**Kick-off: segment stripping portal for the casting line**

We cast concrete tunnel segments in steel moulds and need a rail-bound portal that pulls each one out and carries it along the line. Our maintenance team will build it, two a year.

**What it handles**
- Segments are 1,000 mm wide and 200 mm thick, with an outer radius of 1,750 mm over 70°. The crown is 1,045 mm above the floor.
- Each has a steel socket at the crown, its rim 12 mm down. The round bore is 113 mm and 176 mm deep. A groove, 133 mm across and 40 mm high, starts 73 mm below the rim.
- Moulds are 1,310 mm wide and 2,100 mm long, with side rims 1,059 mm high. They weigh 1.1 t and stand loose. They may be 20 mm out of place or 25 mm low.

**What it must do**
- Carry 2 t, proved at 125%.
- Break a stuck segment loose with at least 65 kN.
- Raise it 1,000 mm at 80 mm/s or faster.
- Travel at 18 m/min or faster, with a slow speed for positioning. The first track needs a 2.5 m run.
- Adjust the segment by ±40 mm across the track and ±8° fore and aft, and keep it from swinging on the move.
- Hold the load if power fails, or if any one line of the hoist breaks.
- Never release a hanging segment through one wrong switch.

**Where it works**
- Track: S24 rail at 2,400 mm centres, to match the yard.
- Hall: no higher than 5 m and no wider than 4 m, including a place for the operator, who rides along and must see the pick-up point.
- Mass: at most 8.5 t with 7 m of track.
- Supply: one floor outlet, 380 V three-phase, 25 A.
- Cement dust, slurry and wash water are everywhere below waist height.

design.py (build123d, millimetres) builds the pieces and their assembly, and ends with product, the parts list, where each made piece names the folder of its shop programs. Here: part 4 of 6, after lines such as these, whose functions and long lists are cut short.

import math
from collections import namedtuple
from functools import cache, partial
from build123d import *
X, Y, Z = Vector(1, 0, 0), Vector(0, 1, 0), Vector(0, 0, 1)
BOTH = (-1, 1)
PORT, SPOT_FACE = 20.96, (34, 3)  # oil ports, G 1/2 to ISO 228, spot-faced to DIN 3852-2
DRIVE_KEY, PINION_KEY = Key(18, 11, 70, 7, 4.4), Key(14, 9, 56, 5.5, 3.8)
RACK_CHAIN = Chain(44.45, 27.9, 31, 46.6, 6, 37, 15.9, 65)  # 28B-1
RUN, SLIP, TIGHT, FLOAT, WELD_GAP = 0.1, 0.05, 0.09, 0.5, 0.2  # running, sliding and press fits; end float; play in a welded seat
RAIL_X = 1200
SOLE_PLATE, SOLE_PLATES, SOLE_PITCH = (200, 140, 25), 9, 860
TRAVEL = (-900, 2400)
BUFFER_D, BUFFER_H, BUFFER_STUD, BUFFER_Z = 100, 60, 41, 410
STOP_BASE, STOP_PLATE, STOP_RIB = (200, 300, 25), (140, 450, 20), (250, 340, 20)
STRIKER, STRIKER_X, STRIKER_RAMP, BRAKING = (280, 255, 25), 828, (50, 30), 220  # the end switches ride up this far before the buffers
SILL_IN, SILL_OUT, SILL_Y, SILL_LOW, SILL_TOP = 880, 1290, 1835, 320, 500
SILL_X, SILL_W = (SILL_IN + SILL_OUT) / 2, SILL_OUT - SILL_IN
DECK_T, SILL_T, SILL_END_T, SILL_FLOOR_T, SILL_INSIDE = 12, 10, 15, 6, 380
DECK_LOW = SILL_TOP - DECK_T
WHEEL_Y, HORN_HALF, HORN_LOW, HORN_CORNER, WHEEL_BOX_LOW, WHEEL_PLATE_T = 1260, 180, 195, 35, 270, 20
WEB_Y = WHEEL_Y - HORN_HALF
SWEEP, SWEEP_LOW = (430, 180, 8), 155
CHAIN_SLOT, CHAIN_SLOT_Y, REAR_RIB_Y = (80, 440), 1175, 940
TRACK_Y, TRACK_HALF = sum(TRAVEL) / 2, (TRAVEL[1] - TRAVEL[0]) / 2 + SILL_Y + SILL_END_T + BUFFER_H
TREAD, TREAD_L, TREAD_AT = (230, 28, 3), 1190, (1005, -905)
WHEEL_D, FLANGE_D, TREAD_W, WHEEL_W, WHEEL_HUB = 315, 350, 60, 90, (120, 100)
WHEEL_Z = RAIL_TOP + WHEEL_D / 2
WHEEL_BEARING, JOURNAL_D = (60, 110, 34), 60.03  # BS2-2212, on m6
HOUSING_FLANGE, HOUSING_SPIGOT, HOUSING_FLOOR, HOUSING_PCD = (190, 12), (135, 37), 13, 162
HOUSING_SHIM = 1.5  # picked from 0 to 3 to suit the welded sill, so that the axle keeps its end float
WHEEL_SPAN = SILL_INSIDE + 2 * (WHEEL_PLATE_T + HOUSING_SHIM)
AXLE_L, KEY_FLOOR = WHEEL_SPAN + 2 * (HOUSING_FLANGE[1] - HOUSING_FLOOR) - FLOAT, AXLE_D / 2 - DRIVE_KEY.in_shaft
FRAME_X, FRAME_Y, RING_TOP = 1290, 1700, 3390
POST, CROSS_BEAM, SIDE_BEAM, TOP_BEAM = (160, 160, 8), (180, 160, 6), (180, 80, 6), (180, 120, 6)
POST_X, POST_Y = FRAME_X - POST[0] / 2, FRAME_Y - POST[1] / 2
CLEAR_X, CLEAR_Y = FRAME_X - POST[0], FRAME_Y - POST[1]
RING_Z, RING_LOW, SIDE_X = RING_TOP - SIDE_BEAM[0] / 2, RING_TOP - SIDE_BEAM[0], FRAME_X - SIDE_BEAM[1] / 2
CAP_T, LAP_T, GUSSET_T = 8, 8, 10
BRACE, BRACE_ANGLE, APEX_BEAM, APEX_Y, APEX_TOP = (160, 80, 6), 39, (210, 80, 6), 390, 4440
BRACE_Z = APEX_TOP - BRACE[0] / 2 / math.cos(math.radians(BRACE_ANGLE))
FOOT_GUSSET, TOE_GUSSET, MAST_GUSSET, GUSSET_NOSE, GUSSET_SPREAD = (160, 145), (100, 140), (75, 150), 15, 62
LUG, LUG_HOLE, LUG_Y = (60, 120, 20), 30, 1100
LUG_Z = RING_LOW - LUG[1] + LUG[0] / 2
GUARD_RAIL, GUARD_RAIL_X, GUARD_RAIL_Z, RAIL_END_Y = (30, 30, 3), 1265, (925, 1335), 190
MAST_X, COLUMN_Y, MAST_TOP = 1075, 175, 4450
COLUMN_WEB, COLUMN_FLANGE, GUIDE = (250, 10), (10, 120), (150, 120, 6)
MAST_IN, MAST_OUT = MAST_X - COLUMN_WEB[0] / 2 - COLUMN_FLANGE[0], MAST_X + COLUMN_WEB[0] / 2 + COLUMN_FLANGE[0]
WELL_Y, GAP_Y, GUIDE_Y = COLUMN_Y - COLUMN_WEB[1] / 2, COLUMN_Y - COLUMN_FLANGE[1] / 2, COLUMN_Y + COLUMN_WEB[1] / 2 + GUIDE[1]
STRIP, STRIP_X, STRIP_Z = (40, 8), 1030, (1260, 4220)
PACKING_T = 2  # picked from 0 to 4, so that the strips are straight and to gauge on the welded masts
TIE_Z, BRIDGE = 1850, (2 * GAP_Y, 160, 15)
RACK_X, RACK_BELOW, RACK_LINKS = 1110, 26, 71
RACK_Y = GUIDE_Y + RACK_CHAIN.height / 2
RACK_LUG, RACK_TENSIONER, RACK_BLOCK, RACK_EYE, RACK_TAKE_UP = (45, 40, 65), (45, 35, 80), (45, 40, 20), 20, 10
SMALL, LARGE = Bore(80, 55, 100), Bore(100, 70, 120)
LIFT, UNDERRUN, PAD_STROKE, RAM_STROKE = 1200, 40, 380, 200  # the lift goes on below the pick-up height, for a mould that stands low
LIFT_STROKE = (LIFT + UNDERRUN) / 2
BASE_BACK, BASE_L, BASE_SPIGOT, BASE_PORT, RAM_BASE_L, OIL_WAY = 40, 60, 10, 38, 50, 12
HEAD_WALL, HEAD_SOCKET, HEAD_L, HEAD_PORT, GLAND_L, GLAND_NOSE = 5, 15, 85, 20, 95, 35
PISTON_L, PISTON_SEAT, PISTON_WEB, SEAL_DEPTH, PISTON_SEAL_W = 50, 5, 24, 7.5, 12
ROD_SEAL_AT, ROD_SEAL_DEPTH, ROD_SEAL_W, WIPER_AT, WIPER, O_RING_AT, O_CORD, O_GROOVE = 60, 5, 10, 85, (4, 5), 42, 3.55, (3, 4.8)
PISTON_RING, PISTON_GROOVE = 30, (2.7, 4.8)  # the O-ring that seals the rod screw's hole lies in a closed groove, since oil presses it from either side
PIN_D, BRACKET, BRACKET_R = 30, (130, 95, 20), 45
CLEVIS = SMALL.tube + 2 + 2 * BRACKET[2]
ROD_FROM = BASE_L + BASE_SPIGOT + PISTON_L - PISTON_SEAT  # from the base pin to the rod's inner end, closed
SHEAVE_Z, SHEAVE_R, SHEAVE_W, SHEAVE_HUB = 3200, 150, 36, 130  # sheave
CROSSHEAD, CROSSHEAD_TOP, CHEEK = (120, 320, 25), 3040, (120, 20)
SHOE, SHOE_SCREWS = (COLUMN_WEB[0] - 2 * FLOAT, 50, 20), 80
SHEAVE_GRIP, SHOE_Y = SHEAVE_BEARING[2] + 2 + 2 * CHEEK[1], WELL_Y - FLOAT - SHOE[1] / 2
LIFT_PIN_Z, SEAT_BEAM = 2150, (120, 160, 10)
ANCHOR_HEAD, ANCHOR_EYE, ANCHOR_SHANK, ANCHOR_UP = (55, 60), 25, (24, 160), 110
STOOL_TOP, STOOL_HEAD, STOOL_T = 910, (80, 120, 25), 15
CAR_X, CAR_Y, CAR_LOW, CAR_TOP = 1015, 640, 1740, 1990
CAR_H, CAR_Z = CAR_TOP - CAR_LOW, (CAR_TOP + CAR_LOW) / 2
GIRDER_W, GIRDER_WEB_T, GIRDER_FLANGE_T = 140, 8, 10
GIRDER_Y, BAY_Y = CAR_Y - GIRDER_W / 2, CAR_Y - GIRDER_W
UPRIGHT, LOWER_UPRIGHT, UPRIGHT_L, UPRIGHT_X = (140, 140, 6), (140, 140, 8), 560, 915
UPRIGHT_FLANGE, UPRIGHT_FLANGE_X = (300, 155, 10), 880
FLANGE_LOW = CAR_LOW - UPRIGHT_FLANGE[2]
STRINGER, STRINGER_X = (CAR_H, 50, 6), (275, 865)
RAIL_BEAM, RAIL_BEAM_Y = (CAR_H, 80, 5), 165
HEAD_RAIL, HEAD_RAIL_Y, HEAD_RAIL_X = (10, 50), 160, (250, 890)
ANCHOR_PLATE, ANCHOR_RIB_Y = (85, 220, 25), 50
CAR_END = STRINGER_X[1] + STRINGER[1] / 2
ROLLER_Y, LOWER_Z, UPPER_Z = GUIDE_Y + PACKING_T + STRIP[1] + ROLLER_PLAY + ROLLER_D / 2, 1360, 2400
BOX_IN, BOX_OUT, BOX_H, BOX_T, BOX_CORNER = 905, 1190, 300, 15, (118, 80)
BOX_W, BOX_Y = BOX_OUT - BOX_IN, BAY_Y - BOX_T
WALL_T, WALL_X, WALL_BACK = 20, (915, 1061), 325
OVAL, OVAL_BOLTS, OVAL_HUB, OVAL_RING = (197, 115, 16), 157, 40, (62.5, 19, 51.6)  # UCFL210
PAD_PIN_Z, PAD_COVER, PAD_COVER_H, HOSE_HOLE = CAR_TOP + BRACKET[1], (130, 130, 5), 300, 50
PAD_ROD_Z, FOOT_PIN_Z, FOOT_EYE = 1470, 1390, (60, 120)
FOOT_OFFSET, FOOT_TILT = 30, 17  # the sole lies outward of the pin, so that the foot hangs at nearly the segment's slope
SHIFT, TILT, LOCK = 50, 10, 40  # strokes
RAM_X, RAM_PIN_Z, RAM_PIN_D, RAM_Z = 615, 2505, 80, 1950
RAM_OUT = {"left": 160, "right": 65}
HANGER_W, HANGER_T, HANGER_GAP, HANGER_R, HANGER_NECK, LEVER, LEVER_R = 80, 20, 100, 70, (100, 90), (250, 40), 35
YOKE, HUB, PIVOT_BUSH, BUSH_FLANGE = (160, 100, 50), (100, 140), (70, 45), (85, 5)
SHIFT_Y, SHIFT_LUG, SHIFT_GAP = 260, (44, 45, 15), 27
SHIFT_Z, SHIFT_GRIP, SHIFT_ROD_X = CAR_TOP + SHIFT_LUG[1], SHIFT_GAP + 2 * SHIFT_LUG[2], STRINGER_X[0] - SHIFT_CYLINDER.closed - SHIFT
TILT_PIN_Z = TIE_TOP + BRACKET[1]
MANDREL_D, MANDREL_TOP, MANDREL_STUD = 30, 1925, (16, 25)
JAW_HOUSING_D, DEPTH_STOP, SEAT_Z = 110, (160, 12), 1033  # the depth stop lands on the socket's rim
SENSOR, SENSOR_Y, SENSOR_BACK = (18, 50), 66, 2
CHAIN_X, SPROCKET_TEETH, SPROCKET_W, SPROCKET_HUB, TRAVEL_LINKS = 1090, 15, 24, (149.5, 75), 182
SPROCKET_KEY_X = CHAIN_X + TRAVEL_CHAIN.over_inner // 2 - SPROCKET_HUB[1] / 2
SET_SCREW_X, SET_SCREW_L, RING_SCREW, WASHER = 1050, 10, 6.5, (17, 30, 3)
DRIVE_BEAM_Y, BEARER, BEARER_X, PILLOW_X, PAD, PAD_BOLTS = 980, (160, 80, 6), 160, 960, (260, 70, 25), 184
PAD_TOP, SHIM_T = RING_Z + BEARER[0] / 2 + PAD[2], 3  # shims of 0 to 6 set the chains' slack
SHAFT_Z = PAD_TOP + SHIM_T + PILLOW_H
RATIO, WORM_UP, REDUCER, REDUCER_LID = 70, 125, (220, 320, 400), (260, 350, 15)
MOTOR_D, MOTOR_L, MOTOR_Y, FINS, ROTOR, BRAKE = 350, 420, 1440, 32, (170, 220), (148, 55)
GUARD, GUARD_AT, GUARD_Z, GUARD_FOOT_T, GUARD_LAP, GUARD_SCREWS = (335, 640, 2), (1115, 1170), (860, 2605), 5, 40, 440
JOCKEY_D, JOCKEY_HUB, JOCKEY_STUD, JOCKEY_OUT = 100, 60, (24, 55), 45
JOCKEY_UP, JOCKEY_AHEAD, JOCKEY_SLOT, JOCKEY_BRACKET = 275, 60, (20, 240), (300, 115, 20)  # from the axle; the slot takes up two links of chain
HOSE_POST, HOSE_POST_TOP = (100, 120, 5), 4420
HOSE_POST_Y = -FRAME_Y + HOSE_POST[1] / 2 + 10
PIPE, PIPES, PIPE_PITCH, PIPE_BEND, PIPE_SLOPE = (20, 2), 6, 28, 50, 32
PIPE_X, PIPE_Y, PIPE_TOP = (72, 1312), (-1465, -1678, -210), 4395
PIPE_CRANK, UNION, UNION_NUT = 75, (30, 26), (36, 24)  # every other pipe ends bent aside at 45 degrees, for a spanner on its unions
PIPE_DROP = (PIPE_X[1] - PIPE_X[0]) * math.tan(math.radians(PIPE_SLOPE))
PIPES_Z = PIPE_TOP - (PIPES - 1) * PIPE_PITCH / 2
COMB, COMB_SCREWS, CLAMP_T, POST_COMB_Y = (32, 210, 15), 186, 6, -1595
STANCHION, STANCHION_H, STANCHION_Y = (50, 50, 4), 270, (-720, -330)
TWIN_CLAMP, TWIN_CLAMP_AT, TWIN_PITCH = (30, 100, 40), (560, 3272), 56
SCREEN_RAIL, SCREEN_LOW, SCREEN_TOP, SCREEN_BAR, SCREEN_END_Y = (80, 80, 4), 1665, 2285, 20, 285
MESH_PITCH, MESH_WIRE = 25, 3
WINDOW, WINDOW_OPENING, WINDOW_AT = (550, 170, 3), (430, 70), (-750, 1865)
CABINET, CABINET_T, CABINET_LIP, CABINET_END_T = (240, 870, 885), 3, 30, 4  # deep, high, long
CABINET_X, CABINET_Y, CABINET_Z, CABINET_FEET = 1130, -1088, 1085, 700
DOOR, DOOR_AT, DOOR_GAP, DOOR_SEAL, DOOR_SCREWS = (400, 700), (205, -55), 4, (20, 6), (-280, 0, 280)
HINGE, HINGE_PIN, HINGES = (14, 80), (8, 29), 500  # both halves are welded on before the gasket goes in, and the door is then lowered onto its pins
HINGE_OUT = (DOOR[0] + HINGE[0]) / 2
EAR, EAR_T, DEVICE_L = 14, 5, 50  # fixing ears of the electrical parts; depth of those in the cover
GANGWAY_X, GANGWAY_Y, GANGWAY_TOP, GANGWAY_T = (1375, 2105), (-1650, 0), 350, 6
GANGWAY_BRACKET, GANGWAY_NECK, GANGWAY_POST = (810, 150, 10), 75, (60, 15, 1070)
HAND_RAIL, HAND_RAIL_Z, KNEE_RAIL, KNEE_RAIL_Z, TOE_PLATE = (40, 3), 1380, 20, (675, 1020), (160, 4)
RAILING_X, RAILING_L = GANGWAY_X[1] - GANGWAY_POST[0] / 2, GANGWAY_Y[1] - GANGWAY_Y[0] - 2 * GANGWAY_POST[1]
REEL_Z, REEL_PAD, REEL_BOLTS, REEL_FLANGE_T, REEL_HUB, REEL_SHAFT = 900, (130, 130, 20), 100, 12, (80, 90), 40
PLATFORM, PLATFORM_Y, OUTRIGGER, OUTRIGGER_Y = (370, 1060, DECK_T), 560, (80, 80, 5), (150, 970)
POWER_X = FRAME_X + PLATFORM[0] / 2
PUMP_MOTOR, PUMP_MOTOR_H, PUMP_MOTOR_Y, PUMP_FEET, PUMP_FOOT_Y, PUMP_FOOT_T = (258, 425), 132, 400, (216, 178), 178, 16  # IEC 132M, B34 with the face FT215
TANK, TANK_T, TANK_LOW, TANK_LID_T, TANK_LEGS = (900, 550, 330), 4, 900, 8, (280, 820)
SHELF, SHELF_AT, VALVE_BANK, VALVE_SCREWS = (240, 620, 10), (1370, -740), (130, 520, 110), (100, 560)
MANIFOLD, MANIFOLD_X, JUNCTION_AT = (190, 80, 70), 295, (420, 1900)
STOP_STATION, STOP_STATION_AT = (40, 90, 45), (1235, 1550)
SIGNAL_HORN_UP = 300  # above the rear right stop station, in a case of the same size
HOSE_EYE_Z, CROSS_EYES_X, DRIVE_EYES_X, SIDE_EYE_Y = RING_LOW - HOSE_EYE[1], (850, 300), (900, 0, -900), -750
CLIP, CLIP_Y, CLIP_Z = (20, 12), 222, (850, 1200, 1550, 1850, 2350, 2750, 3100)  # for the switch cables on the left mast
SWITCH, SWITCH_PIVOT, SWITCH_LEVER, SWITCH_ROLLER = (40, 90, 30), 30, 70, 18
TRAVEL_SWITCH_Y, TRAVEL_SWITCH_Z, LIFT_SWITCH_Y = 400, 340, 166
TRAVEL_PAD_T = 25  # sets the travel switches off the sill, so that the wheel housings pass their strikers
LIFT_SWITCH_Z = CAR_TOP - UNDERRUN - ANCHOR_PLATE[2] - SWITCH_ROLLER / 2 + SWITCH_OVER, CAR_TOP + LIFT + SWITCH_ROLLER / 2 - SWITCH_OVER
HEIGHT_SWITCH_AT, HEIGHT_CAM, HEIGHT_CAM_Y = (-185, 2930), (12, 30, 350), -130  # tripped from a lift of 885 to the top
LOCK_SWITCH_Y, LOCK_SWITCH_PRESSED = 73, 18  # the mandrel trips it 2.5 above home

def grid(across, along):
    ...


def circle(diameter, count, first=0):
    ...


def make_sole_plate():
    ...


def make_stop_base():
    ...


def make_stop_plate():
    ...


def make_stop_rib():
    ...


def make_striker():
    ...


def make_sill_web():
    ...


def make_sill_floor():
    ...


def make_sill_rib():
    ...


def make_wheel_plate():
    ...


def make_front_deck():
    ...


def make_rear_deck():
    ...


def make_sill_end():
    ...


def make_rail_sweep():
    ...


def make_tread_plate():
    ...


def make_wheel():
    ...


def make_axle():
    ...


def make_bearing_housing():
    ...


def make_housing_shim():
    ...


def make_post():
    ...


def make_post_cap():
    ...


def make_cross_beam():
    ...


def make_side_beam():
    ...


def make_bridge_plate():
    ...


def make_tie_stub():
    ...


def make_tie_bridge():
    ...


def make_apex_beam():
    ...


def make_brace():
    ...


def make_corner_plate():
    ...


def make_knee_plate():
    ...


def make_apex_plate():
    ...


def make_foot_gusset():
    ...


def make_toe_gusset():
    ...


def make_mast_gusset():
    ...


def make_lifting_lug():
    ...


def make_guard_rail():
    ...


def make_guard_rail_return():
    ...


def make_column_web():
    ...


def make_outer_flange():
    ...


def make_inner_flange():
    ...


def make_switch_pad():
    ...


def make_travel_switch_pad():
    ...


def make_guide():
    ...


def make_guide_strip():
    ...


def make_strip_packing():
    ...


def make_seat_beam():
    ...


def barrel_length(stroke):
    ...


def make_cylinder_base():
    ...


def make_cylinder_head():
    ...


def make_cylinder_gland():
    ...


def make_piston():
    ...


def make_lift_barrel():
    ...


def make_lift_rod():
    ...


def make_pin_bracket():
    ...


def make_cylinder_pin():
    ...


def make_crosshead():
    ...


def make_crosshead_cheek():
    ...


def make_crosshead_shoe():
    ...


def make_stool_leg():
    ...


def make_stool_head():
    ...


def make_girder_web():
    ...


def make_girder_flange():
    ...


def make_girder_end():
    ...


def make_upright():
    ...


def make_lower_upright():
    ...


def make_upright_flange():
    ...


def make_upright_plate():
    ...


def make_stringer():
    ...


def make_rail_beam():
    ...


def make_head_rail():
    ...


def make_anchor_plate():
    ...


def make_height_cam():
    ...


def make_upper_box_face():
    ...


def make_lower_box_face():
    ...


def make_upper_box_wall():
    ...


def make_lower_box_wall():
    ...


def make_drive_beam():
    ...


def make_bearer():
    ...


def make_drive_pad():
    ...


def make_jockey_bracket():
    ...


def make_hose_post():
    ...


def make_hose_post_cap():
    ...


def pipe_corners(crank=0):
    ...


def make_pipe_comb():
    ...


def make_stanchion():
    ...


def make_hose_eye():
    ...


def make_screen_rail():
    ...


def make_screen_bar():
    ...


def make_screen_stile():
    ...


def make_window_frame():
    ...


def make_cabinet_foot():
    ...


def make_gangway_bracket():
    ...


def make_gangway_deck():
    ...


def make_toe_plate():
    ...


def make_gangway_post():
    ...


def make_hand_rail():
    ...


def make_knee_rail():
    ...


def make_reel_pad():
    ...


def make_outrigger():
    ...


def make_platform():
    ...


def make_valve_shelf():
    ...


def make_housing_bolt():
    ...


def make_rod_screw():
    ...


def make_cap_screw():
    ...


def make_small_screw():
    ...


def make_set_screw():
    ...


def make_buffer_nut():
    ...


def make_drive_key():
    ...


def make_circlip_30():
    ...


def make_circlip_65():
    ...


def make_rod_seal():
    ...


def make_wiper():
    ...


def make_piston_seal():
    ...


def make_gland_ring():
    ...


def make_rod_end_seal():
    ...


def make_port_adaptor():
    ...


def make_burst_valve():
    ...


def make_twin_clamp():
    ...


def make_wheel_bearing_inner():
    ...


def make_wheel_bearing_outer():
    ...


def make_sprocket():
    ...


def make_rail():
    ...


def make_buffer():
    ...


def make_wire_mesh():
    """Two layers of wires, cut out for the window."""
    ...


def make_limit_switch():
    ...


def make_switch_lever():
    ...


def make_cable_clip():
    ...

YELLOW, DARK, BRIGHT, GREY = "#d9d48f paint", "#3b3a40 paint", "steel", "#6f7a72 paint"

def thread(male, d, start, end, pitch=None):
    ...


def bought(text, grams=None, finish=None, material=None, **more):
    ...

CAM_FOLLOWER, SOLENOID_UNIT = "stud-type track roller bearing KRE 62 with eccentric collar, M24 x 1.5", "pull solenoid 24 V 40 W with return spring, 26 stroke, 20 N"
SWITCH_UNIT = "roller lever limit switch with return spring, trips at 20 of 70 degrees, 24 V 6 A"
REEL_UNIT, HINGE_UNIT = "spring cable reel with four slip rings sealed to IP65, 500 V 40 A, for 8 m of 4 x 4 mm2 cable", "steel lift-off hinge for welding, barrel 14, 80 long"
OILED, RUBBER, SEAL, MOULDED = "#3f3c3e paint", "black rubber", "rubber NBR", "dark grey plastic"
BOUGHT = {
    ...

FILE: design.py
    "Holding valve": bought("load-holding valve block G 1/2, 60 L/min, 210 bar, with a pressure switch 24 V 6 A that opens under 15 bar", 6700, YELLOW),
    "Contactor": bought("contactor 3-pole 25 A AC-3 with auxiliary contacts, coil 24 V", 550, MOULDED),
    "Overload relay": bought("thermal overload relay 3-pole, 4 to 18 A", 250, MOULDED),
    "Transformer": bought("control transformer with rectifier 380 V to 24 V, 400 VA", 6200, GREY),
    "Fuse block": bought("fuse block 4-pole 500 V with fuses", 900, "white plastic"),
    "Relay block": bought("block of eight interlock relays, one with a delay of 2 s, coils 24 V, contacts 6 A", 800, MOULDED),
    "Terminal strip": bought("terminal strip, 28 ways 6 mm2, 500 V 41 A", 500, "grey plastic"),
    "Solenoid": bought(SOLENOID_UNIT, 1500, DARK),
    "Plunger": bought(SOLENOID_UNIT, 290, BRIGHT),
    "Limit switch": bought(SWITCH_UNIT, 200, GREY),
    "Switch lever": bought(SWITCH_UNIT, 40, "zinc steel"),
    "Seat switch": bought("inductive proximity switch M18 x 1, flush, senses steel at 5 mm, 24 V, IP67", 60, "nickel", threads=[thread(True, SENSOR[0], 0, DEPTH_STOP[1] - SENSOR_BACK)]),
    "Stop station": bought("emergency stop button in its own box, 40 mm head, twist release, 2 NC, IP65", 200, "red plastic"),
    "Signal horn": bought("signal horn 24 V 5 W, 100 dB at 1 m, IP65", 250, "black plastic"),
    "Stop button": bought("emergency stop button 22 mm, 40 mm head, twist release, 2 NC, IP65", 80, "red plastic", threads=[thread(True, 22, 0, -13)]),
    "Selector": bought("selector switch 22 mm, three positions, spring return to the middle, 24 V 6 A, IP65", 60, "black plastic", threads=[thread(True, 22, 0, -13)]),
    "Release button": bought("shrouded push button 22 mm, 1 NO, 24 V 6 A, IP65", 50, "black plastic", threads=[thread(True, 22, 0, -13)]),
    "Key switch": bought("key switch 22 mm, spring return, 1 NO, 24 V 6 A, IP65", 80, "nickel", threads=[thread(True, 22, 0, -13)]),
    "Signal lamp": bought("signal lamp 22 mm, green, 24 V 2 W, IP65", 30, "green plastic", threads=[thread(True, 22, 0, -13)]),
    "Isolator": bought("lockable main switch 3-pole 380 V 32 A, 22 mm mounting, IP65", 180, "red plastic", threads=[thread(True, 22, 0, -13)]),
    "Panel nut": bought("lock nut M22 x 1.5 for panel devices", 4, "black plastic", threads=[thread(False, 22, 0, 4)]),
    "Cable gland": bought("cable gland M25 x 1.5 with strain relief, brass, IP65", 60, "nickel", threads=[thread(True, 25, 0, -8)]),
    "Gland nut": bought("lock nut M25 x 1.5 for cable glands, brass", 10, "nickel", threads=[thread(False, 25, 0, 4)]),
    "Earth stud": bought("weld-on earth stud M8 with two nuts", 20, "zinc steel", "mild steel S235"),
    "Door seal": bought("self-adhesive EPDM foam gasket 20 x 6, cut to the door", 40, RUBBER, "foam"),
    "Hinge pin half": bought(HINGE_UNIT, 58, YELLOW, "mild steel S235"),
    "Hinge socket half": bought(HINGE_UNIT, 35, YELLOW, "mild steel S235"),
    "Reel hub": bought(REEL_UNIT, 6000, DARK),
    "Reel drum": bought(REEL_UNIT, 14000, YELLOW),
    "Feed box": bought("floor terminal box with cable anchor, 4 x 6 mm2, 500 V, IP65", 3000, GREY),
    "Grommet": bought("rubber grommet for a hole of 76 in 6 plate", 25, RUBBER, SEAL),
    "Cable clip": bought("weld-on cable clip with liner, for 8 mm cable", 20, YELLOW, "mild steel S235"),
    "Segment": bought("concrete tunnel segment, 1 m wide", 970000, "#a9ada6 paint", "concrete", prop=True),
    "Socket": bought("steel lifting socket with anchor flange, cast into the segment", 15000, "blackened steel", "structural steel S355", prop=True),
    "Mould": bought("steel segment mould on trestles", 1100000, "#6f948f paint", prop=True),
}

# Joins within a body: each kind, and the kinds that it is joined to wherever they meet
JOINS = {
    "weld": {
        "Rail": "Sole plate", "Stop plate": "Stop base, Stop rib", "Stop rib": "Stop base", "Striker": "Stop base",
        "Sill web": "Sill floor, Sill rib, Wheel plate, Front deck, Rear deck, Outrigger, Travel switch pad, Gangway bracket", "Sill rib": "Sill floor",
        "Wheel plate": "Front deck, Rear deck, Sill end, Gangway bracket", "Sill end": "Front deck, Rear deck, Rail sweep",
        "Front deck": "Rear deck, Tread plate, Stool leg, Column web, Outer flange, Inner flange, Guide, Post, Foot gusset, Toe gusset, Mast gusset, Cabinet foot",
        "Rear deck": "Stool leg, Column web, Outer flange, Inner flange, Guide, Post, Foot gusset, Toe gusset, Mast gusset, Guard foot, Platform, Jockey bracket",
        "Gangway deck": "Gangway bracket, Gangway post, Toe plate", "Gangway post": "Hand rail, Knee rail, Toe plate",
        "Stool head": "Stool leg", "Column web": "Outer flange, Inner flange, Guide, Seat beam", "Guide": "Strip packing, Rack lug, Rack block, Top beam, Mast cap", "Guide strip": "Strip packing",
        "Inner flange": "Top beam, Switch pad, Cable clip", "Hose eye": "Cross beam, Side beam, Drive beam", "Mast cap": "Column web, Top beam",
        "Outer flange": "Tie stub, Side beam, Apex beam, Mast gusset, Guard rail return, Screen rail, Screen bar",
        "Pin bracket": "Seat beam, Girder flange, Head tie, Toe gusset", "Tie stub": "Tie bridge, Mast gusset",
        "Post": "Post cap, Foot gusset, Toe gusset, Cross beam, Side beam, Corner plate, Knee plate, Guard rail, Screen rail, Screen bar, Switch pad, Reel pad",
        "Cross beam": "Corner plate, Bearer, Hose post, Grid post",
        "Side beam": "Bridge plate, Brace, Knee plate, Mast gusset, Lifting lug, Drive beam, Stanchion, Twin clamp",
        "Brace": "Apex beam, Apex plate, Knee plate, Post cap", "Apex beam": "Apex plate, Mast gusset",
        "Bearer": "Drive beam, Drive pad", "Guard rail": "Guard rail return", "Hose post": "Hose post cap, Pipe comb", "Stanchion": "Pipe comb",
        "Platform": "Outrigger, Tank leg", "Screen rail": "Screen bar, Valve shelf", "Screen bar": "Screen stile", "Wire mesh": "Screen bar, Screen stile, Window frame",
        "Cylinder base": "Lift barrel, Pad barrel", "Cylinder head": "Lift barrel, Pad barrel", "Ram base": "Ram barrel, Eye bar", "Ram head": "Ram barrel",
        "Crosshead": "Crosshead cheek",
        "Stringer": "Rail beam, Girder web, Anchor plate, Mast gusset, Shift lug, Height cam", "Anchor plate": "Mast gusset", "Rail beam": "Head rail",
        "Girder flange": "Girder web, Girder end, Upright, Upright flange, Pad cover, Toe gusset, Manifold", "Girder web": "Upright, Upright flange, Switch pad",
        "Upright": "Upright plate, Upper box face", "Lower upright": "Upright plate, Lower box face", "Upright flange": "Lower upright, Upright plate",
        "Upper box wall": "Upper box face, Box lid, Side roller block", "Lower box wall": "Lower box face, Box lid, Side roller block",
        "Pad cover": "Pad cover cap", "Foot cheek": "Foot plate, Foot boss, Foot rib", "Foot rib": "Foot plate",
        "Stand plate": "Head tie, Stand floor, Stand web, Stand rib, Stand boss, Head arm", "Head arm": "Arm block",
        "Hanger": "Pot block, Pivot hub, Yoke, Switch pad", "Spring pot": "Pot block, Pot flange", "Stem": "Stem collar, Stem band, Stem flange, Jaw housing",
        "Head tie": "Shift lug", "Guard foot": "Guard foot",
        "Grid cap": "Grid post, Grid rung", "Grid runner": "Grid rung, Mast cap", "Tank shell": "Tank leg, Tank side, Tank rim, Tank baffle, Drain plug", "Tank side": "Tank rim, Tank baffle",
        "Cabinet": "Cabinet end, Gland plate, Panel bar, Cabinet foot", "Panel": "Panel bar, Earth stud",
        "Cabinet cover": "Cabinet, Cabinet end, Gland plate, Lip bar, Hinge pin half", "Cabinet door": "Hinge socket half, Earth stud",
    },
    "press": {  # wrapped bushes and spring pins are drawn as pressed in, without their oversize
        "Axle": "Wheel bearing inner", "Guide roller": "Roller bush", "Head roller bush": "Head roller, Jockey roller", "Pivot hub": "Pivot bush", "Sheave": "Sheave bearing outer",
        "Tube dowel": "Cross tube, Dark cross tube, Drive tube", "Arm dowel": "Arm block", "Upper box wall": "Wall bush", "Pump rotor": "Pump gear",  # the pump's coupling is a light fit, driven by the key
    },
    "linked": {"Chain anchor": "Outer lift chain, Inner lift chain", "Rack": "Rack lug, Rack tensioner"},  # by the pin of a connecting link
    "glue": {"Foot sole": "Foot plate", "Name plate": "Cabinet", "Door seal": "Cabinet door"},
}


# ======== Placing the pieces

Place = namedtuple("Place", "at x y z")  # a piece's origin and two of its axes; its mirror image is the piece turned over
Copy = namedtuple("Copy", "name kind body plane box steps")
COPIES = []
WITH = "with"  # a part of a bought unit goes in with the nearest copy of the piece before it
DOWN_THE_MAST = (MAST_TOP - CROSSHEAD_TOP + 50) * Z


def flat(at, x=X, y=Y):
    return Place(Vector(at), x, y, None)


def along(at, z=Z, x=None, y=None):
    return Place(Vector(at), Plane(at, z_dir=z).x_dir if x is None and y is None else x, y, z)


def up(height, z=Z):
    return along((0, 0, height), z, X)


def plane_of(place):
    x = place.y.cross(place.z) if place.x is None else place.x
    return Plane(place.at, x, x.cross(place.y) if place.z is None else place.z)


@cache
def shape_of(make):
    return make()


class Unit:
    """Pieces that share a body and a frame. One with a name is built aside, and then goes into its parent the given way."""

    def __init__(self, body, name=None, way=Z, parent=None, frame=flat((0, 0, 0))):
        self.body, self.frame = body, plane_of(frame)
        self.groups = (parent.groups if parent else []) + ([(name, way if isinstance(way, tuple) else (way,))] if name else [])
        self.one, self.x, self.y, self.xy = (partial(self.put, signs) for signs in ([(1, 1)], [(-1, 1), (1, 1)], [(1, -1), (1, 1)], grid(2, 2)))

    def put(self, signs, make, *places, body=None, way=None):
        """Copies at the places, once or mirrored across the track (x), along it (y) or both. They come from the given way, or along their own z."""
        kind, line, shapes = make.__name__[5:].replace("_", " ").capitalize(), len(COPIES), []
        for sx, sy in signs:
            def world(v, origin=Vector()):
                v = origin + self.frame.x_dir * v.X + self.frame.y_dir * v.Y + self.frame.z_dir * v.Z
                return Vector(sx * v.X, sy * v.Y, v.Z)

            for place in places:
                plane = plane_of(Place(world(place.at, self.frame.origin), *(None if v is None else world(v) for v in place[1:])))
                shapes.append(plane.location * shape_of(make))
                box = shapes[-1].bounding_box()
                sides = {"x": "left" if box.center().X < 0 else "right", "y": "front" if box.center().Y < 0 else "rear"}
                moves = way if isinstance(way, tuple) else [next(v for v in (way, place.z, Z) if v is not None)]
                own = way if isinstance(way, str) else tuple(numbers(world(v)) for v in moves)
                steps = [(name.format(**sides), tuple((sx * v.X, sy * v.Y, v.Z) for v in path)) for name, path in self.groups] + [((line, sx, sy), own)]
                if own == WITH:
                    before = copies(next(c.kind for c in reversed(COPIES) if c.kind != kind))
                    steps = min(before, key=lambda c: (c.box.center() - box.center()).length).steps
                COPIES.append(Copy(f"{kind}-{len(copies(kind)) + 1}", kind, (body or self.body).format(**sides), plane, box, steps))
        return shapes


def numbers(vector):
    return tuple(round(v, 4) + 0 for v in vector)


def copies(kind, body=None):
    return [c for c in COPIES if c.kind == kind and body in (None, c.body)]


def nearest(kind, point):
    return min(copies(kind), key=lambda c: (c.box.center() - Vector(point)).length).name


def touching(kind, other):
    """Pairs of copies of two kinds that meet."""
    return [[a.name, b.name] for a in copies(kind) for b in copies(other) if (kind != other or a.name < b.name)
            and all(max(p, q) - min(r, s) < WELD_GAP for p, q, r, s in zip(a.box.min, b.box.min, a.box.max, b.box.max))]


def order_of(chosen, depth=0):
    """The steps of assembly, in the order in which the copies are listed."""
    batches, order = {}, []
    for c in chosen:
        batches.setdefault(c.steps[depth], []).append(c)
    for (name, way), batch in batches.items():
        step = {"put": [c.name for c in batch]}
        if isinstance(name, str):
            order.append({"group": name, "steps": order_of(batch, depth + 1)})
            step = {"put": ["@" + name]}
        if isinstance(way, str):
            step["in_place"] = way
        elif len(way) > 1:
            step["path"] = way
        else:
            move, length = Vector(way[0]), max(sum(abs(w) * size for w, size in zip(way[0], c.box.size)) for c in batch)
            step |= {"from": numbers(move.normalized()), "travel": round(move.length if move.length > 2 else length + 10)}
        order.append(step)
    return order


if __name__ == "__main__":
    sides, ends = {"left": -1, "right": 1}, {"front": -1, "rear": 1}
    track = Unit("track")
    frame = Unit("portal", "frame")
    portal = Unit("portal")
    wheel = Unit("{y} {x} wheel", parent=frame, frame=along((SILL_X, WHEEL_Y, WHEEL_Z), X, -Z))
    axle = Unit("{y} {x} wheel", "{y} {x} axle", X, frame, along((SILL_X, WHEEL_Y, WHEEL_Z), X, -Z))
    lift_axis, pad_axis, ram_axis = along((MAST_X, 0, LIFT_PIN_Z), Z, Y), along((0, GIRDER_Y, PAD_PIN_Z), -Z, -Y), along((RAM_X, 0, RAM_Z), -Z, X)
    lift_end, pad_end, ram_end = (BASE_L + barrel_length(stroke) for stroke in (LIFT_STROKE, PAD_STROKE, RAM_STROKE))
    lift = Unit("portal", "{x} lift cylinder", Z, frame=lift_axis)
    lift_rod = Unit("{x} lift rod", "{x} lift rod", Z, lift, along((MAST_X, 0, LIFT_PIN_Z + UNDERRUN / 2), Z, Y))
    lift_gland = Unit("portal", "{x} lift gland", 200 * Z, lift, lift_axis)
    crosshead = Unit("{x} lift rod", "{x} crosshead", DOWN_THE_MAST)
    sheave = Unit("{x} sheave", "{x} sheave", Z, frame=along((MAST_X, 0, SHEAVE_Z), Y, X))
    carriage = Unit("carriage", "carriage", (MAST_TOP - STOOL_TOP) * Z)
    upper = Unit("{y} levelling shaft", parent=carriage, frame=along((0, ROLLER_Y, UPPER_Z), X, -Y))
    lower = Unit("carriage", parent=carriage, frame=along((0, ROLLER_Y, LOWER_Z), X, -Y))
    catch = Unit("carriage", parent=carriage, frame=along((0, -ROLLER_Y, LOWER_Z), X, -Z))
    upper_roller = Unit("{y} {x} upper roller", "{y} {x} upper roller", -Y, carriage, along((0, ROLLER_Y, UPPER_Z), X, -Y))
    lower_roller = Unit("{y} {x} lower roller", "{y} {x} lower roller", -Y, carriage, along((0, ROLLER_Y, LOWER_Z), X, -Y))
    pad = Unit("carriage", "{y} pad cylinder", -600 * Z, carriage, pad_axis)
    pad_rod = Unit("{y} pad", "{y} pad rod", -Z, pad, pad_axis)
    pad_gland = Unit("carriage", "{y} pad gland", -200 * Z, pad, pad_axis)
    pad_fittings = Unit("carriage", parent=carriage, frame=pad_axis)
    foot = Unit("{y} foot", "{y} foot", -Z, carriage, flat((0, GIRDER_Y, FOOT_PIN_Z), X, Y.rotate(Axis.X, -FOOT_TILT)))
    head = Unit("head", "head", 1300 * Z, carriage)
    hanger = Unit("hanger", "hanger", 1200 * Z, head)
    ram = Unit("head", "{x} ram", -1100 * Z, head, ram_axis)
    ram_rod = Unit("{x} ram", "{x} ram rod", -Z, ram)
    ram_gland = Unit("head", "{x} ram gland", -400 * Z, ram, ram_axis)
    ram_fittings = Unit("head", parent=head, frame=ram_axis)
    pin = Unit("hanger", parent=head)
    lock = Unit("hanger", "lock cylinder", -600 * Z, head)
    lock_piston = Unit("lock", "lock piston", -Z, head)
    stem = Unit("hanger", "stem", -Z, head)
    outer_anchor, inner_anchor = Unit("portal", "{x} outer anchor", (200 * Z, 300 * X)), Unit("carriage", "{x} inner anchor", Z, carriage)
    grid_posts, overhead = Unit("portal", "{y} grid posts"), Unit("portal", "{y} grid")
    tilt = Unit("tilt barrel", parent=head, frame=along((0, LEVER[0], TILT_PIN_Z), -Y, Z))
    shift = Unit("carriage", parent=carriage, frame=along((STRINGER_X[0], SHIFT_Y, SHIFT_Z), -Z, -X))
    drive = Unit("line shaft", "travel drive", 400 * Z, frame=along((0, WHEEL_Y, SHAFT_Z), X, Z))
    stub = Unit("line shaft", "{x} sprocket shaft", X, drive, along((0, WHEEL_Y, SHAFT_Z), X, Z))
    motor = Unit("portal", parent=drive, frame=along((0, MOTOR_Y, SHAFT_Z + WORM_UP), Y, Z))
    jockey_axis = along((CHAIN_X, WHEEL_Y - JOCKEY_AHEAD, WHEEL_Z + JOCKEY_UP), -X, Z)
    jockey = Unit("portal", "{x} jockey", (-80 * X, 300 * Z), frame=jockey_axis)
    jockey_roller = Unit("{x} jockey", "{x} jockey roller", -X, jockey, jockey_axis)
    reel = Unit("portal", frame=along((FRAME_X + REEL_PAD[2], POST_Y, REEL_Z), X, Y))
    pump = Unit("portal", frame=along((POWER_X, PUMP_MOTOR_Y, SILL_TOP + PUMP_MOTOR_H), Y, Z))
    cabinet = Unit("portal", "cabinet", X, frame=flat((CABINET_X, CABINET_Y, CABINET_Z), Y, Z))
    cover = Unit("portal", "cabinet cover", X, cabinet, flat((CABINET_X + CABINET[0], CABINET_Y, CABINET_Z), Y, Z))
    doors = [Unit("portal", f"{end} door", ((HINGE_PIN[1] + 2) * Z, 60 * X), cabinet, flat((CABINET_X + CABINET[0] + CABINET_T + DOOR_GAP, CABINET_Y + way * DOOR_AT[0], CABINET_Z + DOOR_AT[1]), way * Y, way * Z))
             for end, way in ends.items()]
    guards = [Unit("portal", f"{side} guard's {half} half", way * X, frame=along((sign * GUARD_AT[0], GUARD_AT[1], GUARD_Z[0]), Z, y=-way * X))
              for side, sign in sides.items() for half, way in sides.items()]
    tank = Unit("portal", "tank", X, frame=flat((POWER_X, PLATFORM_Y, TANK_LOW)))

    def rams(depth, z=-Z):
        return [along((way * RAM_X, 0, RAM_Z - RAM_OUT[side] - depth), z) for way, side in ((-1, "left"), (1, "right"))]

    def guard_nuts(way):
        return [along((GUARD_AT[0] + way * (GUARD[0] / 2 - GUARD[2] - GUARD_FOOT_T), GUARD_AT[1] + y, GUARD_Z[0] + GUARD_LAP / 2), -way * X) for _, y in grid(0, GUARD_SCREWS)]

    def adaptors(size, end, side=X):
        return along(X * (size.tube / 2 - SPOT_FACE[1]) + Z * BASE_PORT, X), along(side * (size.tube / 2 + HEAD_WALL - SPOT_FACE[1]) + Z * (end + HEAD_PORT), side)

    piston_at, seal_at = BASE_L + BASE_SPIGOT, BASE_L + BASE_SPIGOT + (PISTON_L - PISTON_SEAL_W) / 2
    oval_ring_x, collar_x = BOX_IN - OVAL_HUB / 2 + OVAL_RING[1], HUB[1] / 2 + BUSH_FLANGE[1] + FLOAT
    junction = Vector(JUNCTION_AT[0], CAP_T - BAY_Y, JUNCTION_AT[1])
    slope = X.rotate(Axis.Y, PIPE_SLOPE)
    combs = [Vector(HOSE_POST[0] / 2, POST_COMB_Y, PIPES_Z), *(Vector(FRAME_X, y, PIPES_Z - PIPE_DROP) for y in STANCHION_Y)]
    anchor_seats = [Vector(MAST_X + SHEAVE_R, 0, STOOL_TOP), Vector(MAST_X - SHEAVE_R, 0, CAR_TOP)]
    anchors = [p + Z * ANCHOR_UP for p in anchor_seats]
    travel_switches = [Vector(TRAVEL_PAD_T + SILL_T + SILL_INSIDE / 2 - SILL_X, way * TRAVEL_SWITCH_Y, TRAVEL_SWITCH_Z) for way in BOTH]
    lift_switches = [Vector(CAP_T - MAST_IN, LIFT_SWITCH_Y, z) for z in LIFT_SWITCH_Z]
    switches = [p + Z * SWITCH_PIVOT for p in travel_switches + lift_switches]
    height_switch = Vector(CAP_T - MAST_IN, *HEIGHT_SWITCH_AT) - Z * SWITCH_PIVOT
    lock_switch = Vector(CAP_T - HANGER_GAP / 2, LOCK_SWITCH_Y - SWITCH_PIVOT, MANDREL_TOP + (SWITCH_ROLLER + LOCK) / 2)
    stop_stations = [Vector(way * STOP_STATION_AT[0], y + CAP_T, STOP_STATION_AT[1]) for way, y in ((-1, -CLEAR_Y), (-1, FRAME_Y), (1, FRAME_Y))]
    signal_horn = stop_stations[2] + Z * SIGNAL_HORN_UP
    rack_low, rack_top = (Vector(RACK_X, RACK_Y, UPPER_Z + (k - RACK_BELOW) * RACK_CHAIN.pitch) for k in (0, RACK_LINKS))
    rack_seat = rack_low - Z * (RACK_TENSIONER[2] - RACK_EYE + RACK_TAKE_UP + RACK_BLOCK[2])
    gangway_roots = (WHEEL_PLATE_T, GANGWAY_Y[0] + GANGWAY_BRACKET[2] / 2), (SILL_T, sum(GANGWAY_Y) / 2), (SILL_T, GANGWAY_Y[1] - GANGWAY_BRACKET[2] / 2)
    hinges = [along((way * (DOOR_AT[0] + HINGE_OUT), DOOR_AT[1] + y, CABINET_T + HINGE[0] / 2), Y) for way in BOTH for _, y in grid(0, HINGES)]
    pipes = [flat((PIPE_X[0], PIPE_Y[1], PIPE_TOP - k * PIPE_PITCH), slope, Y) for k in reversed(range(PIPES))]
    pipe_runs = [[plane_of(pipe).from_local_coords(p) for p in pipe_corners((PIPE_CRANK, 0)[k % 2])] for k, pipe in enumerate(pipes)]
    upper_unions, lower_unions = ([along(run[end], (run[end] - run[before]).normalized()) for run in pipe_runs] for end, before in ((0, 1), (-1, -2)))
    striker_y = TRAVEL[1] - TRACK_Y + TRAVEL_SWITCH_Y - BRAKING
    motor_feet = [Vector(POWER_X + x, PUMP_MOTOR_Y + PUMP_FOOT_Y + y, SILL_TOP + PUMP_FOOT_T) for x, y in grid(*PUMP_FEET)]
    strap = Vector(sum(PIPE_X) / 2, PIPE_Y[1], PIPES_Z - PIPE_DROP / 2)
    hose_eyes = [flat((SIDE_X, SIDE_EYE_Y, HOSE_EYE_Z), X, -Z), *(flat((x, y, HOSE_EYE_Z), Y, -Z) for y, row in ((-POST_Y, CROSS_EYES_X), (DRIVE_BEAM_Y, DRIVE_EYES_X)) for x in row)]

    assembly = Compound(children=[
        # Track
        *track.x(make_sole_plate, *[flat((RAIL_X, TRACK_Y + (k - SOLE_PLATES // 2) * SOLE_PITCH, SOLE_PLATE[2] / 2)) for k in range(SOLE_PLATES)]),  # Sole plate

        *track.x(make_rail, flat((RAIL_X, TRACK_Y, SOLE_PLATE[2]), X, Z)),  # Rail
        *track.x(make_stop_base, *[flat((RAIL_X, TRACK_Y + way * (TRACK_HALF + STOP_BASE[1] / 2), STOP_BASE[2] / 2)) for way in BOTH]),  # Stop base
        *track.x(make_stop_plate, *[flat((RAIL_X, TRACK_Y + way * (TRACK_HALF + STOP_PLATE[2] / 2), STOP_BASE[2] + STOP_PLATE[1] / 2), X, Z) for way in BOTH]),  # Stop plate
        *track.x(make_stop_rib, *[flat((RAIL_X, TRACK_Y + way * (TRACK_HALF + STOP_PLATE[2]), STOP_BASE[2]), way * Y, Z) for way in BOTH]),  # Stop rib
        *track.x(make_buffer, *[along((RAIL_X, TRACK_Y + way * TRACK_HALF, BUFFER_Z), -way * Y) for way in BOTH]),  # Buffer
        *track.x(make_buffer_nut, *[along((RAIL_X, TRACK_Y + way * (TRACK_HALF + STOP_PLATE[2]), BUFFER_Z), way * Y) for way in BOTH]),  # Buffer nut
        *track.one(make_stop_base, *[flat((-STRIKER_X, TRACK_Y + way * (striker_y + STRIKER[0] / 2), STOP_BASE[2] / 2)) for way in BOTH]),  # Stop base
        *track.one(make_striker, *[flat((-STRIKER_X, TRACK_Y + way * striker_y, STOP_BASE[2]), way * Y, Z) for way in BOTH]),  # Striker

        # Sills
        *frame.x(make_sill_floor, flat((SILL_X, 0, SILL_LOW + SILL_FLOOR_T / 2), Y, X)),  # Sill floor
        *frame.x(make_sill_web, *[flat((SILL_X + way * (SILL_INSIDE + SILL_T) / 2, 0, (SILL_LOW + DECK_LOW) / 2), Y, Z) for way in BOTH]),  # Sill web
        *frame.x(make_sill_rib, *[flat((SILL_X, y, (SILL_LOW + SILL_FLOOR_T + DECK_LOW) / 2), X, Z) for y in (SILL_T / 2 - WEB_Y, -COLUMN_Y, COLUMN_Y, REAR_RIB_Y)]),  # Sill rib
        *frame.xy(make_wheel_plate, *[flat((SILL_X + way * (SILL_INSIDE + WHEEL_PLATE_T) / 2, WHEEL_Y, WHEEL_Z), Y, Z) for way in BOTH]),  # Wheel plate
        *frame.x(make_front_deck, flat((SILL_X, -SILL_Y / 2, SILL_TOP - DECK_T / 2), Y, X)),  # Front deck
        *frame.x(make_rear_deck, flat((SILL_X, SILL_Y / 2, SILL_TOP - DECK_T / 2), Y, X)),  # Rear deck
        *frame.xy(make_sill_end, flat((SILL_X, SILL_Y + SILL_END_T / 2, (SILL_LOW + SILL_TOP) / 2), X, Z)),  # Sill end
        *frame.xy(make_rail_sweep, flat((SILL_X, SILL_Y + SILL_END_T + SWEEP[2] / 2, SWEEP_LOW + SWEEP[1] / 2), X, Z)),  # Rail sweep
        *frame.x(make_tread_plate, flat((*TREAD_AT, SILL_TOP), X, Z)),  # Tread plate
        *frame.xy(make_stool_leg, flat((MAST_X + SHEAVE_R, (STOOL_HEAD[1] - STOOL_T) / 2, (SILL_TOP + STOOL_TOP - STOOL_HEAD[2]) / 2), X, Z)),  # Stool leg
        *frame.x(make_stool_head, flat((MAST_X + SHEAVE_R, 0, STOOL_TOP - STOOL_HEAD[2] / 2))),  # Stool head
        *frame.x(make_jockey_bracket, flat((CHAIN_X + JOCKEY_OUT + JOCKEY_BRACKET[2] / 2, WHEEL_Y - sum(JOCKEY_SLOT) / 2, SILL_TOP), Y, Z)),  # Jockey bracket

        # Masts
        *frame.xy(make_column_web, along((MAST_X, COLUMN_Y, SILL_TOP), Z, X)),  # Column web
        *frame.xy(make_outer_flange, along((MAST_OUT - COLUMN_FLANGE[0] / 2, COLUMN_Y, SILL_TOP), Z, X)),  # Outer flange
        *frame.xy(make_inner_flange, along((MAST_IN + COLUMN_FLANGE[0] / 2, COLUMN_Y, SILL_TOP), Z, X)),  # Inner flange
        *frame.xy(make_guide, along((MAST_X, GUIDE_Y - GUIDE[1] / 2, SILL_TOP), Z, X)),  # Guide
        *frame.xy(make_strip_packing, flat((STRIP_X, GUIDE_Y + PACKING_T / 2, sum(STRIP_Z) / 2), Z, X), way=Y),  # Strip packing
        *frame.xy(make_guide_strip, along((STRIP_X, GUIDE_Y + PACKING_T + STRIP[1] / 2, STRIP_Z[0]), Z, X), way=Y),  # Guide strip
        *frame.x(make_seat_beam, along((MAST_X, -WELL_Y, LIFT_PIN_Z - BRACKET[1] - SEAT_BEAM[0] / 2), Y, Z), way=Z * (MAST_TOP - TIE_Z)),  # Seat beam
        *frame.x(make_pin_bracket, *[flat((MAST_X + way * (CLEVIS - BRACKET[2]) / 2, 0, LIFT_PIN_Z), Y, Z) for way in BOTH]),  # Pin bracket
        *frame.xy(make_tie_stub, along((SIDE_X, GAP_Y, TIE_Z), Y, Z), way=X),  # Tie stub
        *frame.x(make_tie_bridge, flat((FRAME_X - BRIDGE[2] / 2, 0, TIE_Z), Y, Z), way=X),  # Tie bridge
        *frame.one(make_travel_switch_pad, *[along(p - X * TRAVEL_PAD_T / 2, X, Y) for p in switches[:2]]),  # Travel switch pad
        *frame.one(make_switch_pad, *[along(p - X * CAP_T / 2, X, Y) for p in (*switches[2:], height_switch)]),  # Switch pad

        # Posts, ring beam and braces
        *frame.xy(make_post, along((POST_X, POST_Y, SILL_TOP), Z, X)),  # Post
        *frame.xy(make_post_cap, flat((POST_X, POST_Y, RING_TOP - CAP_T / 2))),  # Post cap
        *frame.one(make_switch_pad, *[along(p - Y * CAP_T / 2, Y, X) for p in (*stop_stations, signal_horn)]),  # Switch pad
        *frame.one(make_reel_pad, along((FRAME_X + REEL_PAD[2] / 2, POST_Y, REEL_Z), X, Y)),  # Reel pad
        *frame.xy(make_foot_gusset, *[flat((CLEAR_X, POST_Y + way * GUSSET_SPREAD, SILL_TOP), -X, Z) for way in BOTH]),  # Foot gusset
        *frame.xy(make_toe_gusset, *[flat((POST_X + way * GUSSET_SPREAD, FRAME_Y, SILL_TOP), Y, Z) for way in BOTH]),  # Toe gusset
        *frame.y(make_cross_beam, along((-CLEAR_X, POST_Y, RING_Z), X, Z), way=Z),  # Cross beam
        *frame.xy(make_side_beam, along((SIDE_X, GAP_Y, RING_Z), Y, Z), way=X),  # Side beam
        *frame.x(make_bridge_plate, flat((FRAME_X - BRIDGE[2] / 2, 0, RING_Z), Y, Z), way=X),  # Bridge plate
        *frame.x(make_apex_beam, along((SIDE_X, -APEX_Y, APEX_TOP - APEX_BEAM[0] / 2), Y, Z), way=X),  # Apex beam
        *frame.xy(make_brace, along((SIDE_X, APEX_Y, BRACE_Z), Y.rotate(Axis.X, -BRACE_ANGLE), Z.rotate(Axis.X, -BRACE_ANGLE)), way=X),  # Brace
        *frame.xy(make_mast_gusset, *[flat((MAST_OUT, COLUMN_Y, z), X, Z) for z in (SILL_TOP, TIE_Z + SIDE_BEAM[0] / 2, RING_TOP)], way=X),  # Mast gusset
        *frame.xy(make_mast_gusset, *[flat((MAST_OUT, COLUMN_Y, z), X, -Z) for z in (TIE_Z - SIDE_BEAM[0] / 2, RING_LOW, APEX_TOP - APEX_BEAM[0])], way=X),  # Mast gusset
        *frame.xy(make_corner_plate, flat((FRAME_X, FRAME_Y + LAP_T / 2, RING_TOP), X, Z), way=Y),  # Corner plate
        *frame.xy(make_knee_plate, flat((FRAME_X + LAP_T / 2, FRAME_Y, RING_TOP), Y, Z), way=X),  # Knee plate
        *frame.xy(make_apex_plate, flat((FRAME_X + LAP_T / 2, 0, APEX_TOP), Y, Z), way=X),  # Apex plate
        *frame.xy(make_lifting_lug, flat((SIDE_X, LUG_Y, LUG_Z), X, -Z), way=-Z),  # Lifting lug
        *frame.one(make_drive_beam, along((-MAST_OUT, DRIVE_BEAM_Y, RING_Z), X, Z), way=Z),  # Drive beam
        *frame.x(make_bearer, *[along((x, DRIVE_BEAM_Y + TOP_BEAM[1] / 2, RING_Z), Y, Z) for x in (BEARER_X, PILLOW_X)], way=Z),  # Bearer
        *frame.x(make_drive_pad, *[flat((x, WHEEL_Y, PAD_TOP - PAD[2] / 2), Y, X) for x in (BEARER_X, PILLOW_X)]),  # Drive pad
        *frame.one(make_hose_eye, *hose_eyes[:1], way=-Z),  # Hose eye
        *frame.one(make_hose_eye, *hose_eyes[1:3], way=-Z),  # Hose eye
        *frame.one(make_hose_eye, *hose_eyes[3:], way=-Z),  # Hose eye
        *frame.one(make_cable_clip, *[flat((CLIP[0] / 2 - MAST_IN, CLIP_Y, z), -Y, X) for z in CLIP_Z], way=X),  # Cable clip
        *frame.one(make_cable_clip, *[flat((CLIP[0] / 2 - MAST_IN, -CLIP_Y, z), -Y, X) for z in CLIP_Z[:5]], way=X),  # Cable clip
        *frame.one(make_twin_clamp, along((-FRAME_X, *TWIN_CLAMP_AT), -X, Y)),  # Twin clamp
        *frame.one(make_guard_rail_return, *[along((-MAST_OUT, -RAIL_END_Y - GUARD_RAIL[0] / 2, z), -X, Z) for z in GUARD_RAIL_Z]),  # Guard rail return
        *frame.one(make_guard_rail, *[along((-GUARD_RAIL_X, -CLEAR_Y, z), Y, Z) for z in GUARD_RAIL_Z], way=-X),  # Guard rail
        *frame.one(make_hose_post, along((0, HOSE_POST_Y, RING_TOP), Z, X)),  # Hose post
        *frame.one(make_hose_post_cap, flat((0, HOSE_POST_Y, HOSE_POST_TOP - CAP_T / 2))),  # Hose post cap
        *frame.one(make_stanchion, *[along((FRAME_X - STANCHION[0] / 2, y, RING_TOP), Z, X) for y in STANCHION_Y], way=X),  # Stanchion
        *frame.one(make_pipe_comb, *[flat(p, X, Z) for p in combs], way=X),  # Pipe comb
        *frame.one(make_outrigger, *[along((SILL_X + SILL_INSIDE / 2 + SILL_T, y, DECK_LOW - OUTRIGGER[0] / 2), X, Z) for y in OUTRIGGER_Y]),  # Outrigger
        *frame.one(make_platform, flat((POWER_X, PLATFORM_Y, SILL_TOP - DECK_T / 2))),  # Platform
        *frame.one(make_cabinet_foot, *[along((CABINET_X + CABINET[0] / 2, CABINET_Y + way * CABINET_FEET / 2, SILL_TOP), Z, X) for way in BOTH]),  # Cabinet foot
        *frame.one(make_screen_rail, along((SIDE_X, -CLEAR_Y, SCREEN_LOW - SCREEN_RAIL[0] / 2), Y, Z), way=X),  # Screen rail
        *frame.one(make_screen_bar, *[along((MAST_OUT + SCREEN_BAR / 2, -CLEAR_Y, z), Y, Z) for z in (SCREEN_LOW + SCREEN_BAR / 2, SCREEN_TOP - SCREEN_BAR / 2)], way=X),  # Screen bar
        *frame.one(make_screen_stile, *[along((MAST_OUT + SCREEN_BAR / 2, -y, SCREEN_LOW + SCREEN_BAR), Z, X) for y in (CLEAR_Y - SCREEN_BAR / 2, SCREEN_END_Y)], way=X),  # Screen stile
        *frame.one(make_wire_mesh, flat((MAST_OUT, -CLEAR_Y, SCREEN_LOW), Y, Z), way=-X),  # Wire mesh
        *frame.one(make_window_frame, flat((MAST_OUT - 2 * MESH_WIRE - WINDOW[2] / 2, *WINDOW_AT), Y, Z), way=-X),  # Window frame
        *frame.one(make_valve_shelf, flat((*SHELF_AT, SCREEN_LOW + SHELF[2] / 2))),  # Valve shelf

        # Gangway
        *frame.one(make_gangway_bracket, *[flat((SILL_X + SILL_INSIDE / 2 + wall, y, GANGWAY_TOP - GANGWAY_T), X, Z) for wall, y in gangway_roots], way=X),  # Gangway bracket
        *frame.one(make_gangway_deck, flat((sum(GANGWAY_X) / 2, sum(GANGWAY_Y) / 2, GANGWAY_TOP - GANGWAY_T / 2), Y, X)),  # Gangway deck
        *frame.one(make_gangway_post, *[along((RAILING_X, y - way * GANGWAY_POST[1] / 2, GANGWAY_TOP), Z, X) for y, way in zip(GANGWAY_Y, BOTH)]),  # Gangway post
        *frame.one(make_toe_plate, flat((RAILING_X, sum(GANGWAY_Y) / 2, GANGWAY_TOP + TOE_PLATE[0] / 2), Y, Z), way=X),  # Toe plate
        *frame.one(make_knee_rail, *[along((RAILING_X, GANGWAY_Y[0] + GANGWAY_POST[1], z), Y) for z in KNEE_RAIL_Z], way=X),  # Knee rail
        *frame.one(make_hand_rail, along((RAILING_X, GANGWAY_Y[0] + GANGWAY_POST[1], HAND_RAIL_Z), Y), way=X),  # Hand rail

        # Wheels
        *wheel.xy(make_wheel, up(RAIL_X - SILL_X), way=X),  # Wheel
        *wheel.x(make_sprocket, up(CHAIN_X - SILL_X), way=X),  # Sprocket
        *axle.xy(make_axle, up(0)),  # Axle
        *axle.xy(make_drive_key, along((KEY_FLOOR, 0, RAIL_X - SILL_X), X, Z)),  # Drive key
        *axle.x(make_drive_key, along((KEY_FLOOR, 0, SPROCKET_KEY_X - SILL_X), X, Z)),  # Drive key
        *wheel.xy(make_circlip_65, up(RAIL_X - SILL_X - WHEEL_HUB[1] / 2, -Z)),  # Circlip 65
        *wheel.x(make_set_screw, along((KEY_FLOOR + DRIVE_KEY.h + SET_SCREW_L, 0, SET_SCREW_X - SILL_X), X)),  # Set screw
        *wheel.xy(make_wheel_bearing_inner, *[up(way * (AXLE_L / 2 - WHEEL_BEARING[2]), way * Z) for way in BOTH]),  # Wheel bearing inner
        *wheel.xy(make_wheel_bearing_outer, *[up(way * (AXLE_L / 2 - WHEEL_BEARING[2]), way * Z) for way in BOTH], body="portal", way=WITH),  # Wheel bearing outer
        *wheel.xy(make_housing_shim, *[up(way * (WHEEL_SPAN - HOUSING_SHIM) / 2, way * Z) for way in BOTH], body="portal"),  # Housing shim
        *wheel.xy(make_bearing_housing, up(WHEEL_SPAN / 2, -Z), body="portal", way=Z),  # Bearing housing
        *wheel.xy(make_bearing_housing, up(-WHEEL_SPAN / 2), body="portal", way=-Z),  # Bearing housing
        *wheel.xy(make_housing_bolt, *[along(p + Z * way * (WHEEL_SPAN / 2 + HOUSING_FLANGE[1]), way * Z) for way in BOTH for p in circle(HOUSING_PCD, 4, 45)], body="portal"),  # Housing bolt

        # Lift cylinders
        *lift.x(make_cylinder_base, up(0)),  # Cylinder base
        *lift.x(make_lift_barrel, up(BASE_L)),  # Lift barrel
        *lift.x(make_cylinder_head, up(lift_end)),  # Cylinder head
        *lift_rod.x(make_piston, up(piston_at)),  # Piston
        *lift_rod.x(make_piston_seal, up(seal_at)),  # Piston seal
        *lift_rod.x(make_rod_end_seal, up(ROD_FROM - PISTON_GROOVE[0] / 2)),  # Rod end seal
        *lift_rod.x(make_lift_rod, up(ROD_FROM)),  # Lift rod
        *lift_rod.x(make_rod_screw, up(ROD_FROM - PISTON_WEB, -Z)),  # Rod screw
        *lift_gland.x(make_cylinder_gland, up(lift_end)),  # Cylinder gland
        *lift_gland.x(make_rod_seal, up(lift_end + ROD_SEAL_AT + FLOAT), way=GLAND_L * Z),  # Rod seal
        *lift_gland.x(make_wiper, up(lift_end + WIPER_AT)),  # Wiper
        *lift_gland.x(make_gland_ring, up(lift_end + O_RING_AT + O_GROOVE[1] / 2), way=-GLAND_L * Z),  # Gland ring
        *lift.x(make_burst_valve, adaptors(SMALL, lift_end)[0]),  # Burst valve
        *lift.x(make_port_adaptor, adaptors(SMALL, lift_end)[1]),  # Port adaptor
        *portal.x(make_cylinder_pin, along((MAST_X - CLEVIS / 2, 0, LIFT_PIN_Z), X), way=-X),  # Cylinder pin
        *portal.x(make_circlip_30, along((MAST_X + CLEVIS / 2 + FLOAT, 0, LIFT_PIN_Z), X)),  # Circlip 30
        *crosshead.x(make_crosshead, flat((MAST_X, 0, CROSSHEAD_TOP - CROSSHEAD[2] / 2))),  # Crosshead
        *crosshead.xy(make_crosshead_cheek, flat((MAST_X, (SHEAVE_GRIP - CHEEK[1]) / 2, SHEAVE_Z), X, Z)),  # Crosshead cheek
        *portal.x(make_rod_screw, along((MAST_X, 0, CROSSHEAD_TOP)), body="{x} lift rod", way=DOWN_THE_MAST),  # Rod screw
        *portal.xy(make_crosshead_shoe, flat((MAST_X, SHOE_Y, CROSSHEAD_TOP + SHOE[2] / 2)), body="{x} lift rod", way=DOWN_THE_MAST),  # Crosshead shoe
        *portal.xy(make_cap_screw, *[along((MAST_X + way * SHOE_SCREWS / 2, SHOE_Y, CROSSHEAD_TOP + SHOE[2])) for way in BOTH], body="{x} lift rod"),  # Cap screw

        # End switches; the upper one follows when the carriage is in
        *portal.one(make_limit_switch, *[along(p, X, y=-Z) for p in switches[:3]]),  # Limit switch
        *portal.one(make_switch_lever, *[along(p, X, -Z) for p in travel_switches], body="{y} travel switch", way=WITH),  # Switch lever
        *portal.one(make_switch_lever, along(lift_switches[0], X, -Y), body="lower lift switch", way=WITH),  # Switch lever
        *portal.one(make_small_screw, *[along(p + (EAR_T, y, 0), X) for p in switches[:3] for y, _ in grid(SWITCH[0] + EAR, 0)], way=400 * X),  # Small screw

        # Carriage
        *carriage.x(make_stringer, *[along((x, -BAY_Y, CAR_Z), Y, Z) for x in STRINGER_X]),  # Stringer
        *carriage.xy(make_rail_beam, along((STRINGER_X[0] + STRINGER[1] / 2, RAIL_BEAM_Y, CAR_Z), X, Z), way=Z),  # Rail beam
        *carriage.y(make_girder_web, flat((0, BAY_Y + GIRDER_WEB_T / 2, CAR_Z), X, Z)),  # Girder web
        *carriage.y(make_girder_flange, *[flat((0, GIRDER_Y, CAR_Z + way * (CAR_H - GIRDER_FLANGE_T) / 2)) for way in BOTH], way=Y),  # Girder flange
        *carriage.y(make_girder_web, flat((0, CAR_Y - GIRDER_WEB_T / 2, CAR_Z), X, Z)),  # Girder web
        *carriage.xy(make_girder_end, flat((CAR_X - CAP_T / 2, GIRDER_Y, CAR_Z), Y, Z), way=X),  # Girder end
        *carriage.xy(make_head_rail, along((HEAD_RAIL_X[0], HEAD_RAIL_Y, CAR_TOP + HEAD_RAIL[0] / 2), X, Z), way=Z),  # Head rail
        *carriage.x(make_anchor_plate, flat((CAR_END + ANCHOR_PLATE[0] / 2, 0, CAR_TOP - ANCHOR_PLATE[2] / 2))),  # Anchor plate
        *carriage.xy(make_mast_gusset, flat((CAR_END, ANCHOR_RIB_Y, CAR_TOP - ANCHOR_PLATE[2]), X, -Z), way=X),  # Mast gusset
        *carriage.one(make_height_cam, along((-CAR_END - HEIGHT_CAM[0] / 2, HEIGHT_CAM_Y, CAR_LOW), Z, X), way=-X),  # Height cam
        *carriage.xy(make_upright, along((UPRIGHT_X, GIRDER_Y, CAR_TOP), Z, Y)),  # Upright
        *carriage.xy(make_upright_flange, flat((UPRIGHT_FLANGE_X, BAY_Y + UPRIGHT_FLANGE[1] / 2, CAR_LOW - UPRIGHT_FLANGE[2] / 2)), way=-Z),  # Upright flange
        *carriage.xy(make_lower_upright, along((UPRIGHT_X, GIRDER_Y, FLANGE_LOW), -Z, Y)),  # Lower upright
        *carriage.xy(make_upright_plate, *[flat((0, CAR_Y + UPRIGHT[2] / 2, z), X, way * Z) for z, way in zip((FLANGE_LOW, CAR_TOP), BOTH)], way=Y),  # Upright plate
        *carriage.xy(make_upper_box_face, flat((BOX_IN, BAY_Y - BOX_T / 2, UPPER_Z), X, Z), way=X),  # Upper box face
        *carriage.xy(make_lower_box_face, flat((BOX_IN, BAY_Y - BOX_T / 2, LOWER_Z), X, Z), way=X),  # Lower box face
        *carriage.xy(make_upper_box_wall, *[flat((x, (BOX_Y + WALL_BACK) / 2, UPPER_Z), Y, Z) for x in WALL_X]),  # Upper box wall
        *carriage.xy(make_lower_box_wall, *[flat((x, (BOX_Y + WALL_BACK) / 2, LOWER_Z), Y, Z) for x in WALL_X]),  # Lower box wall
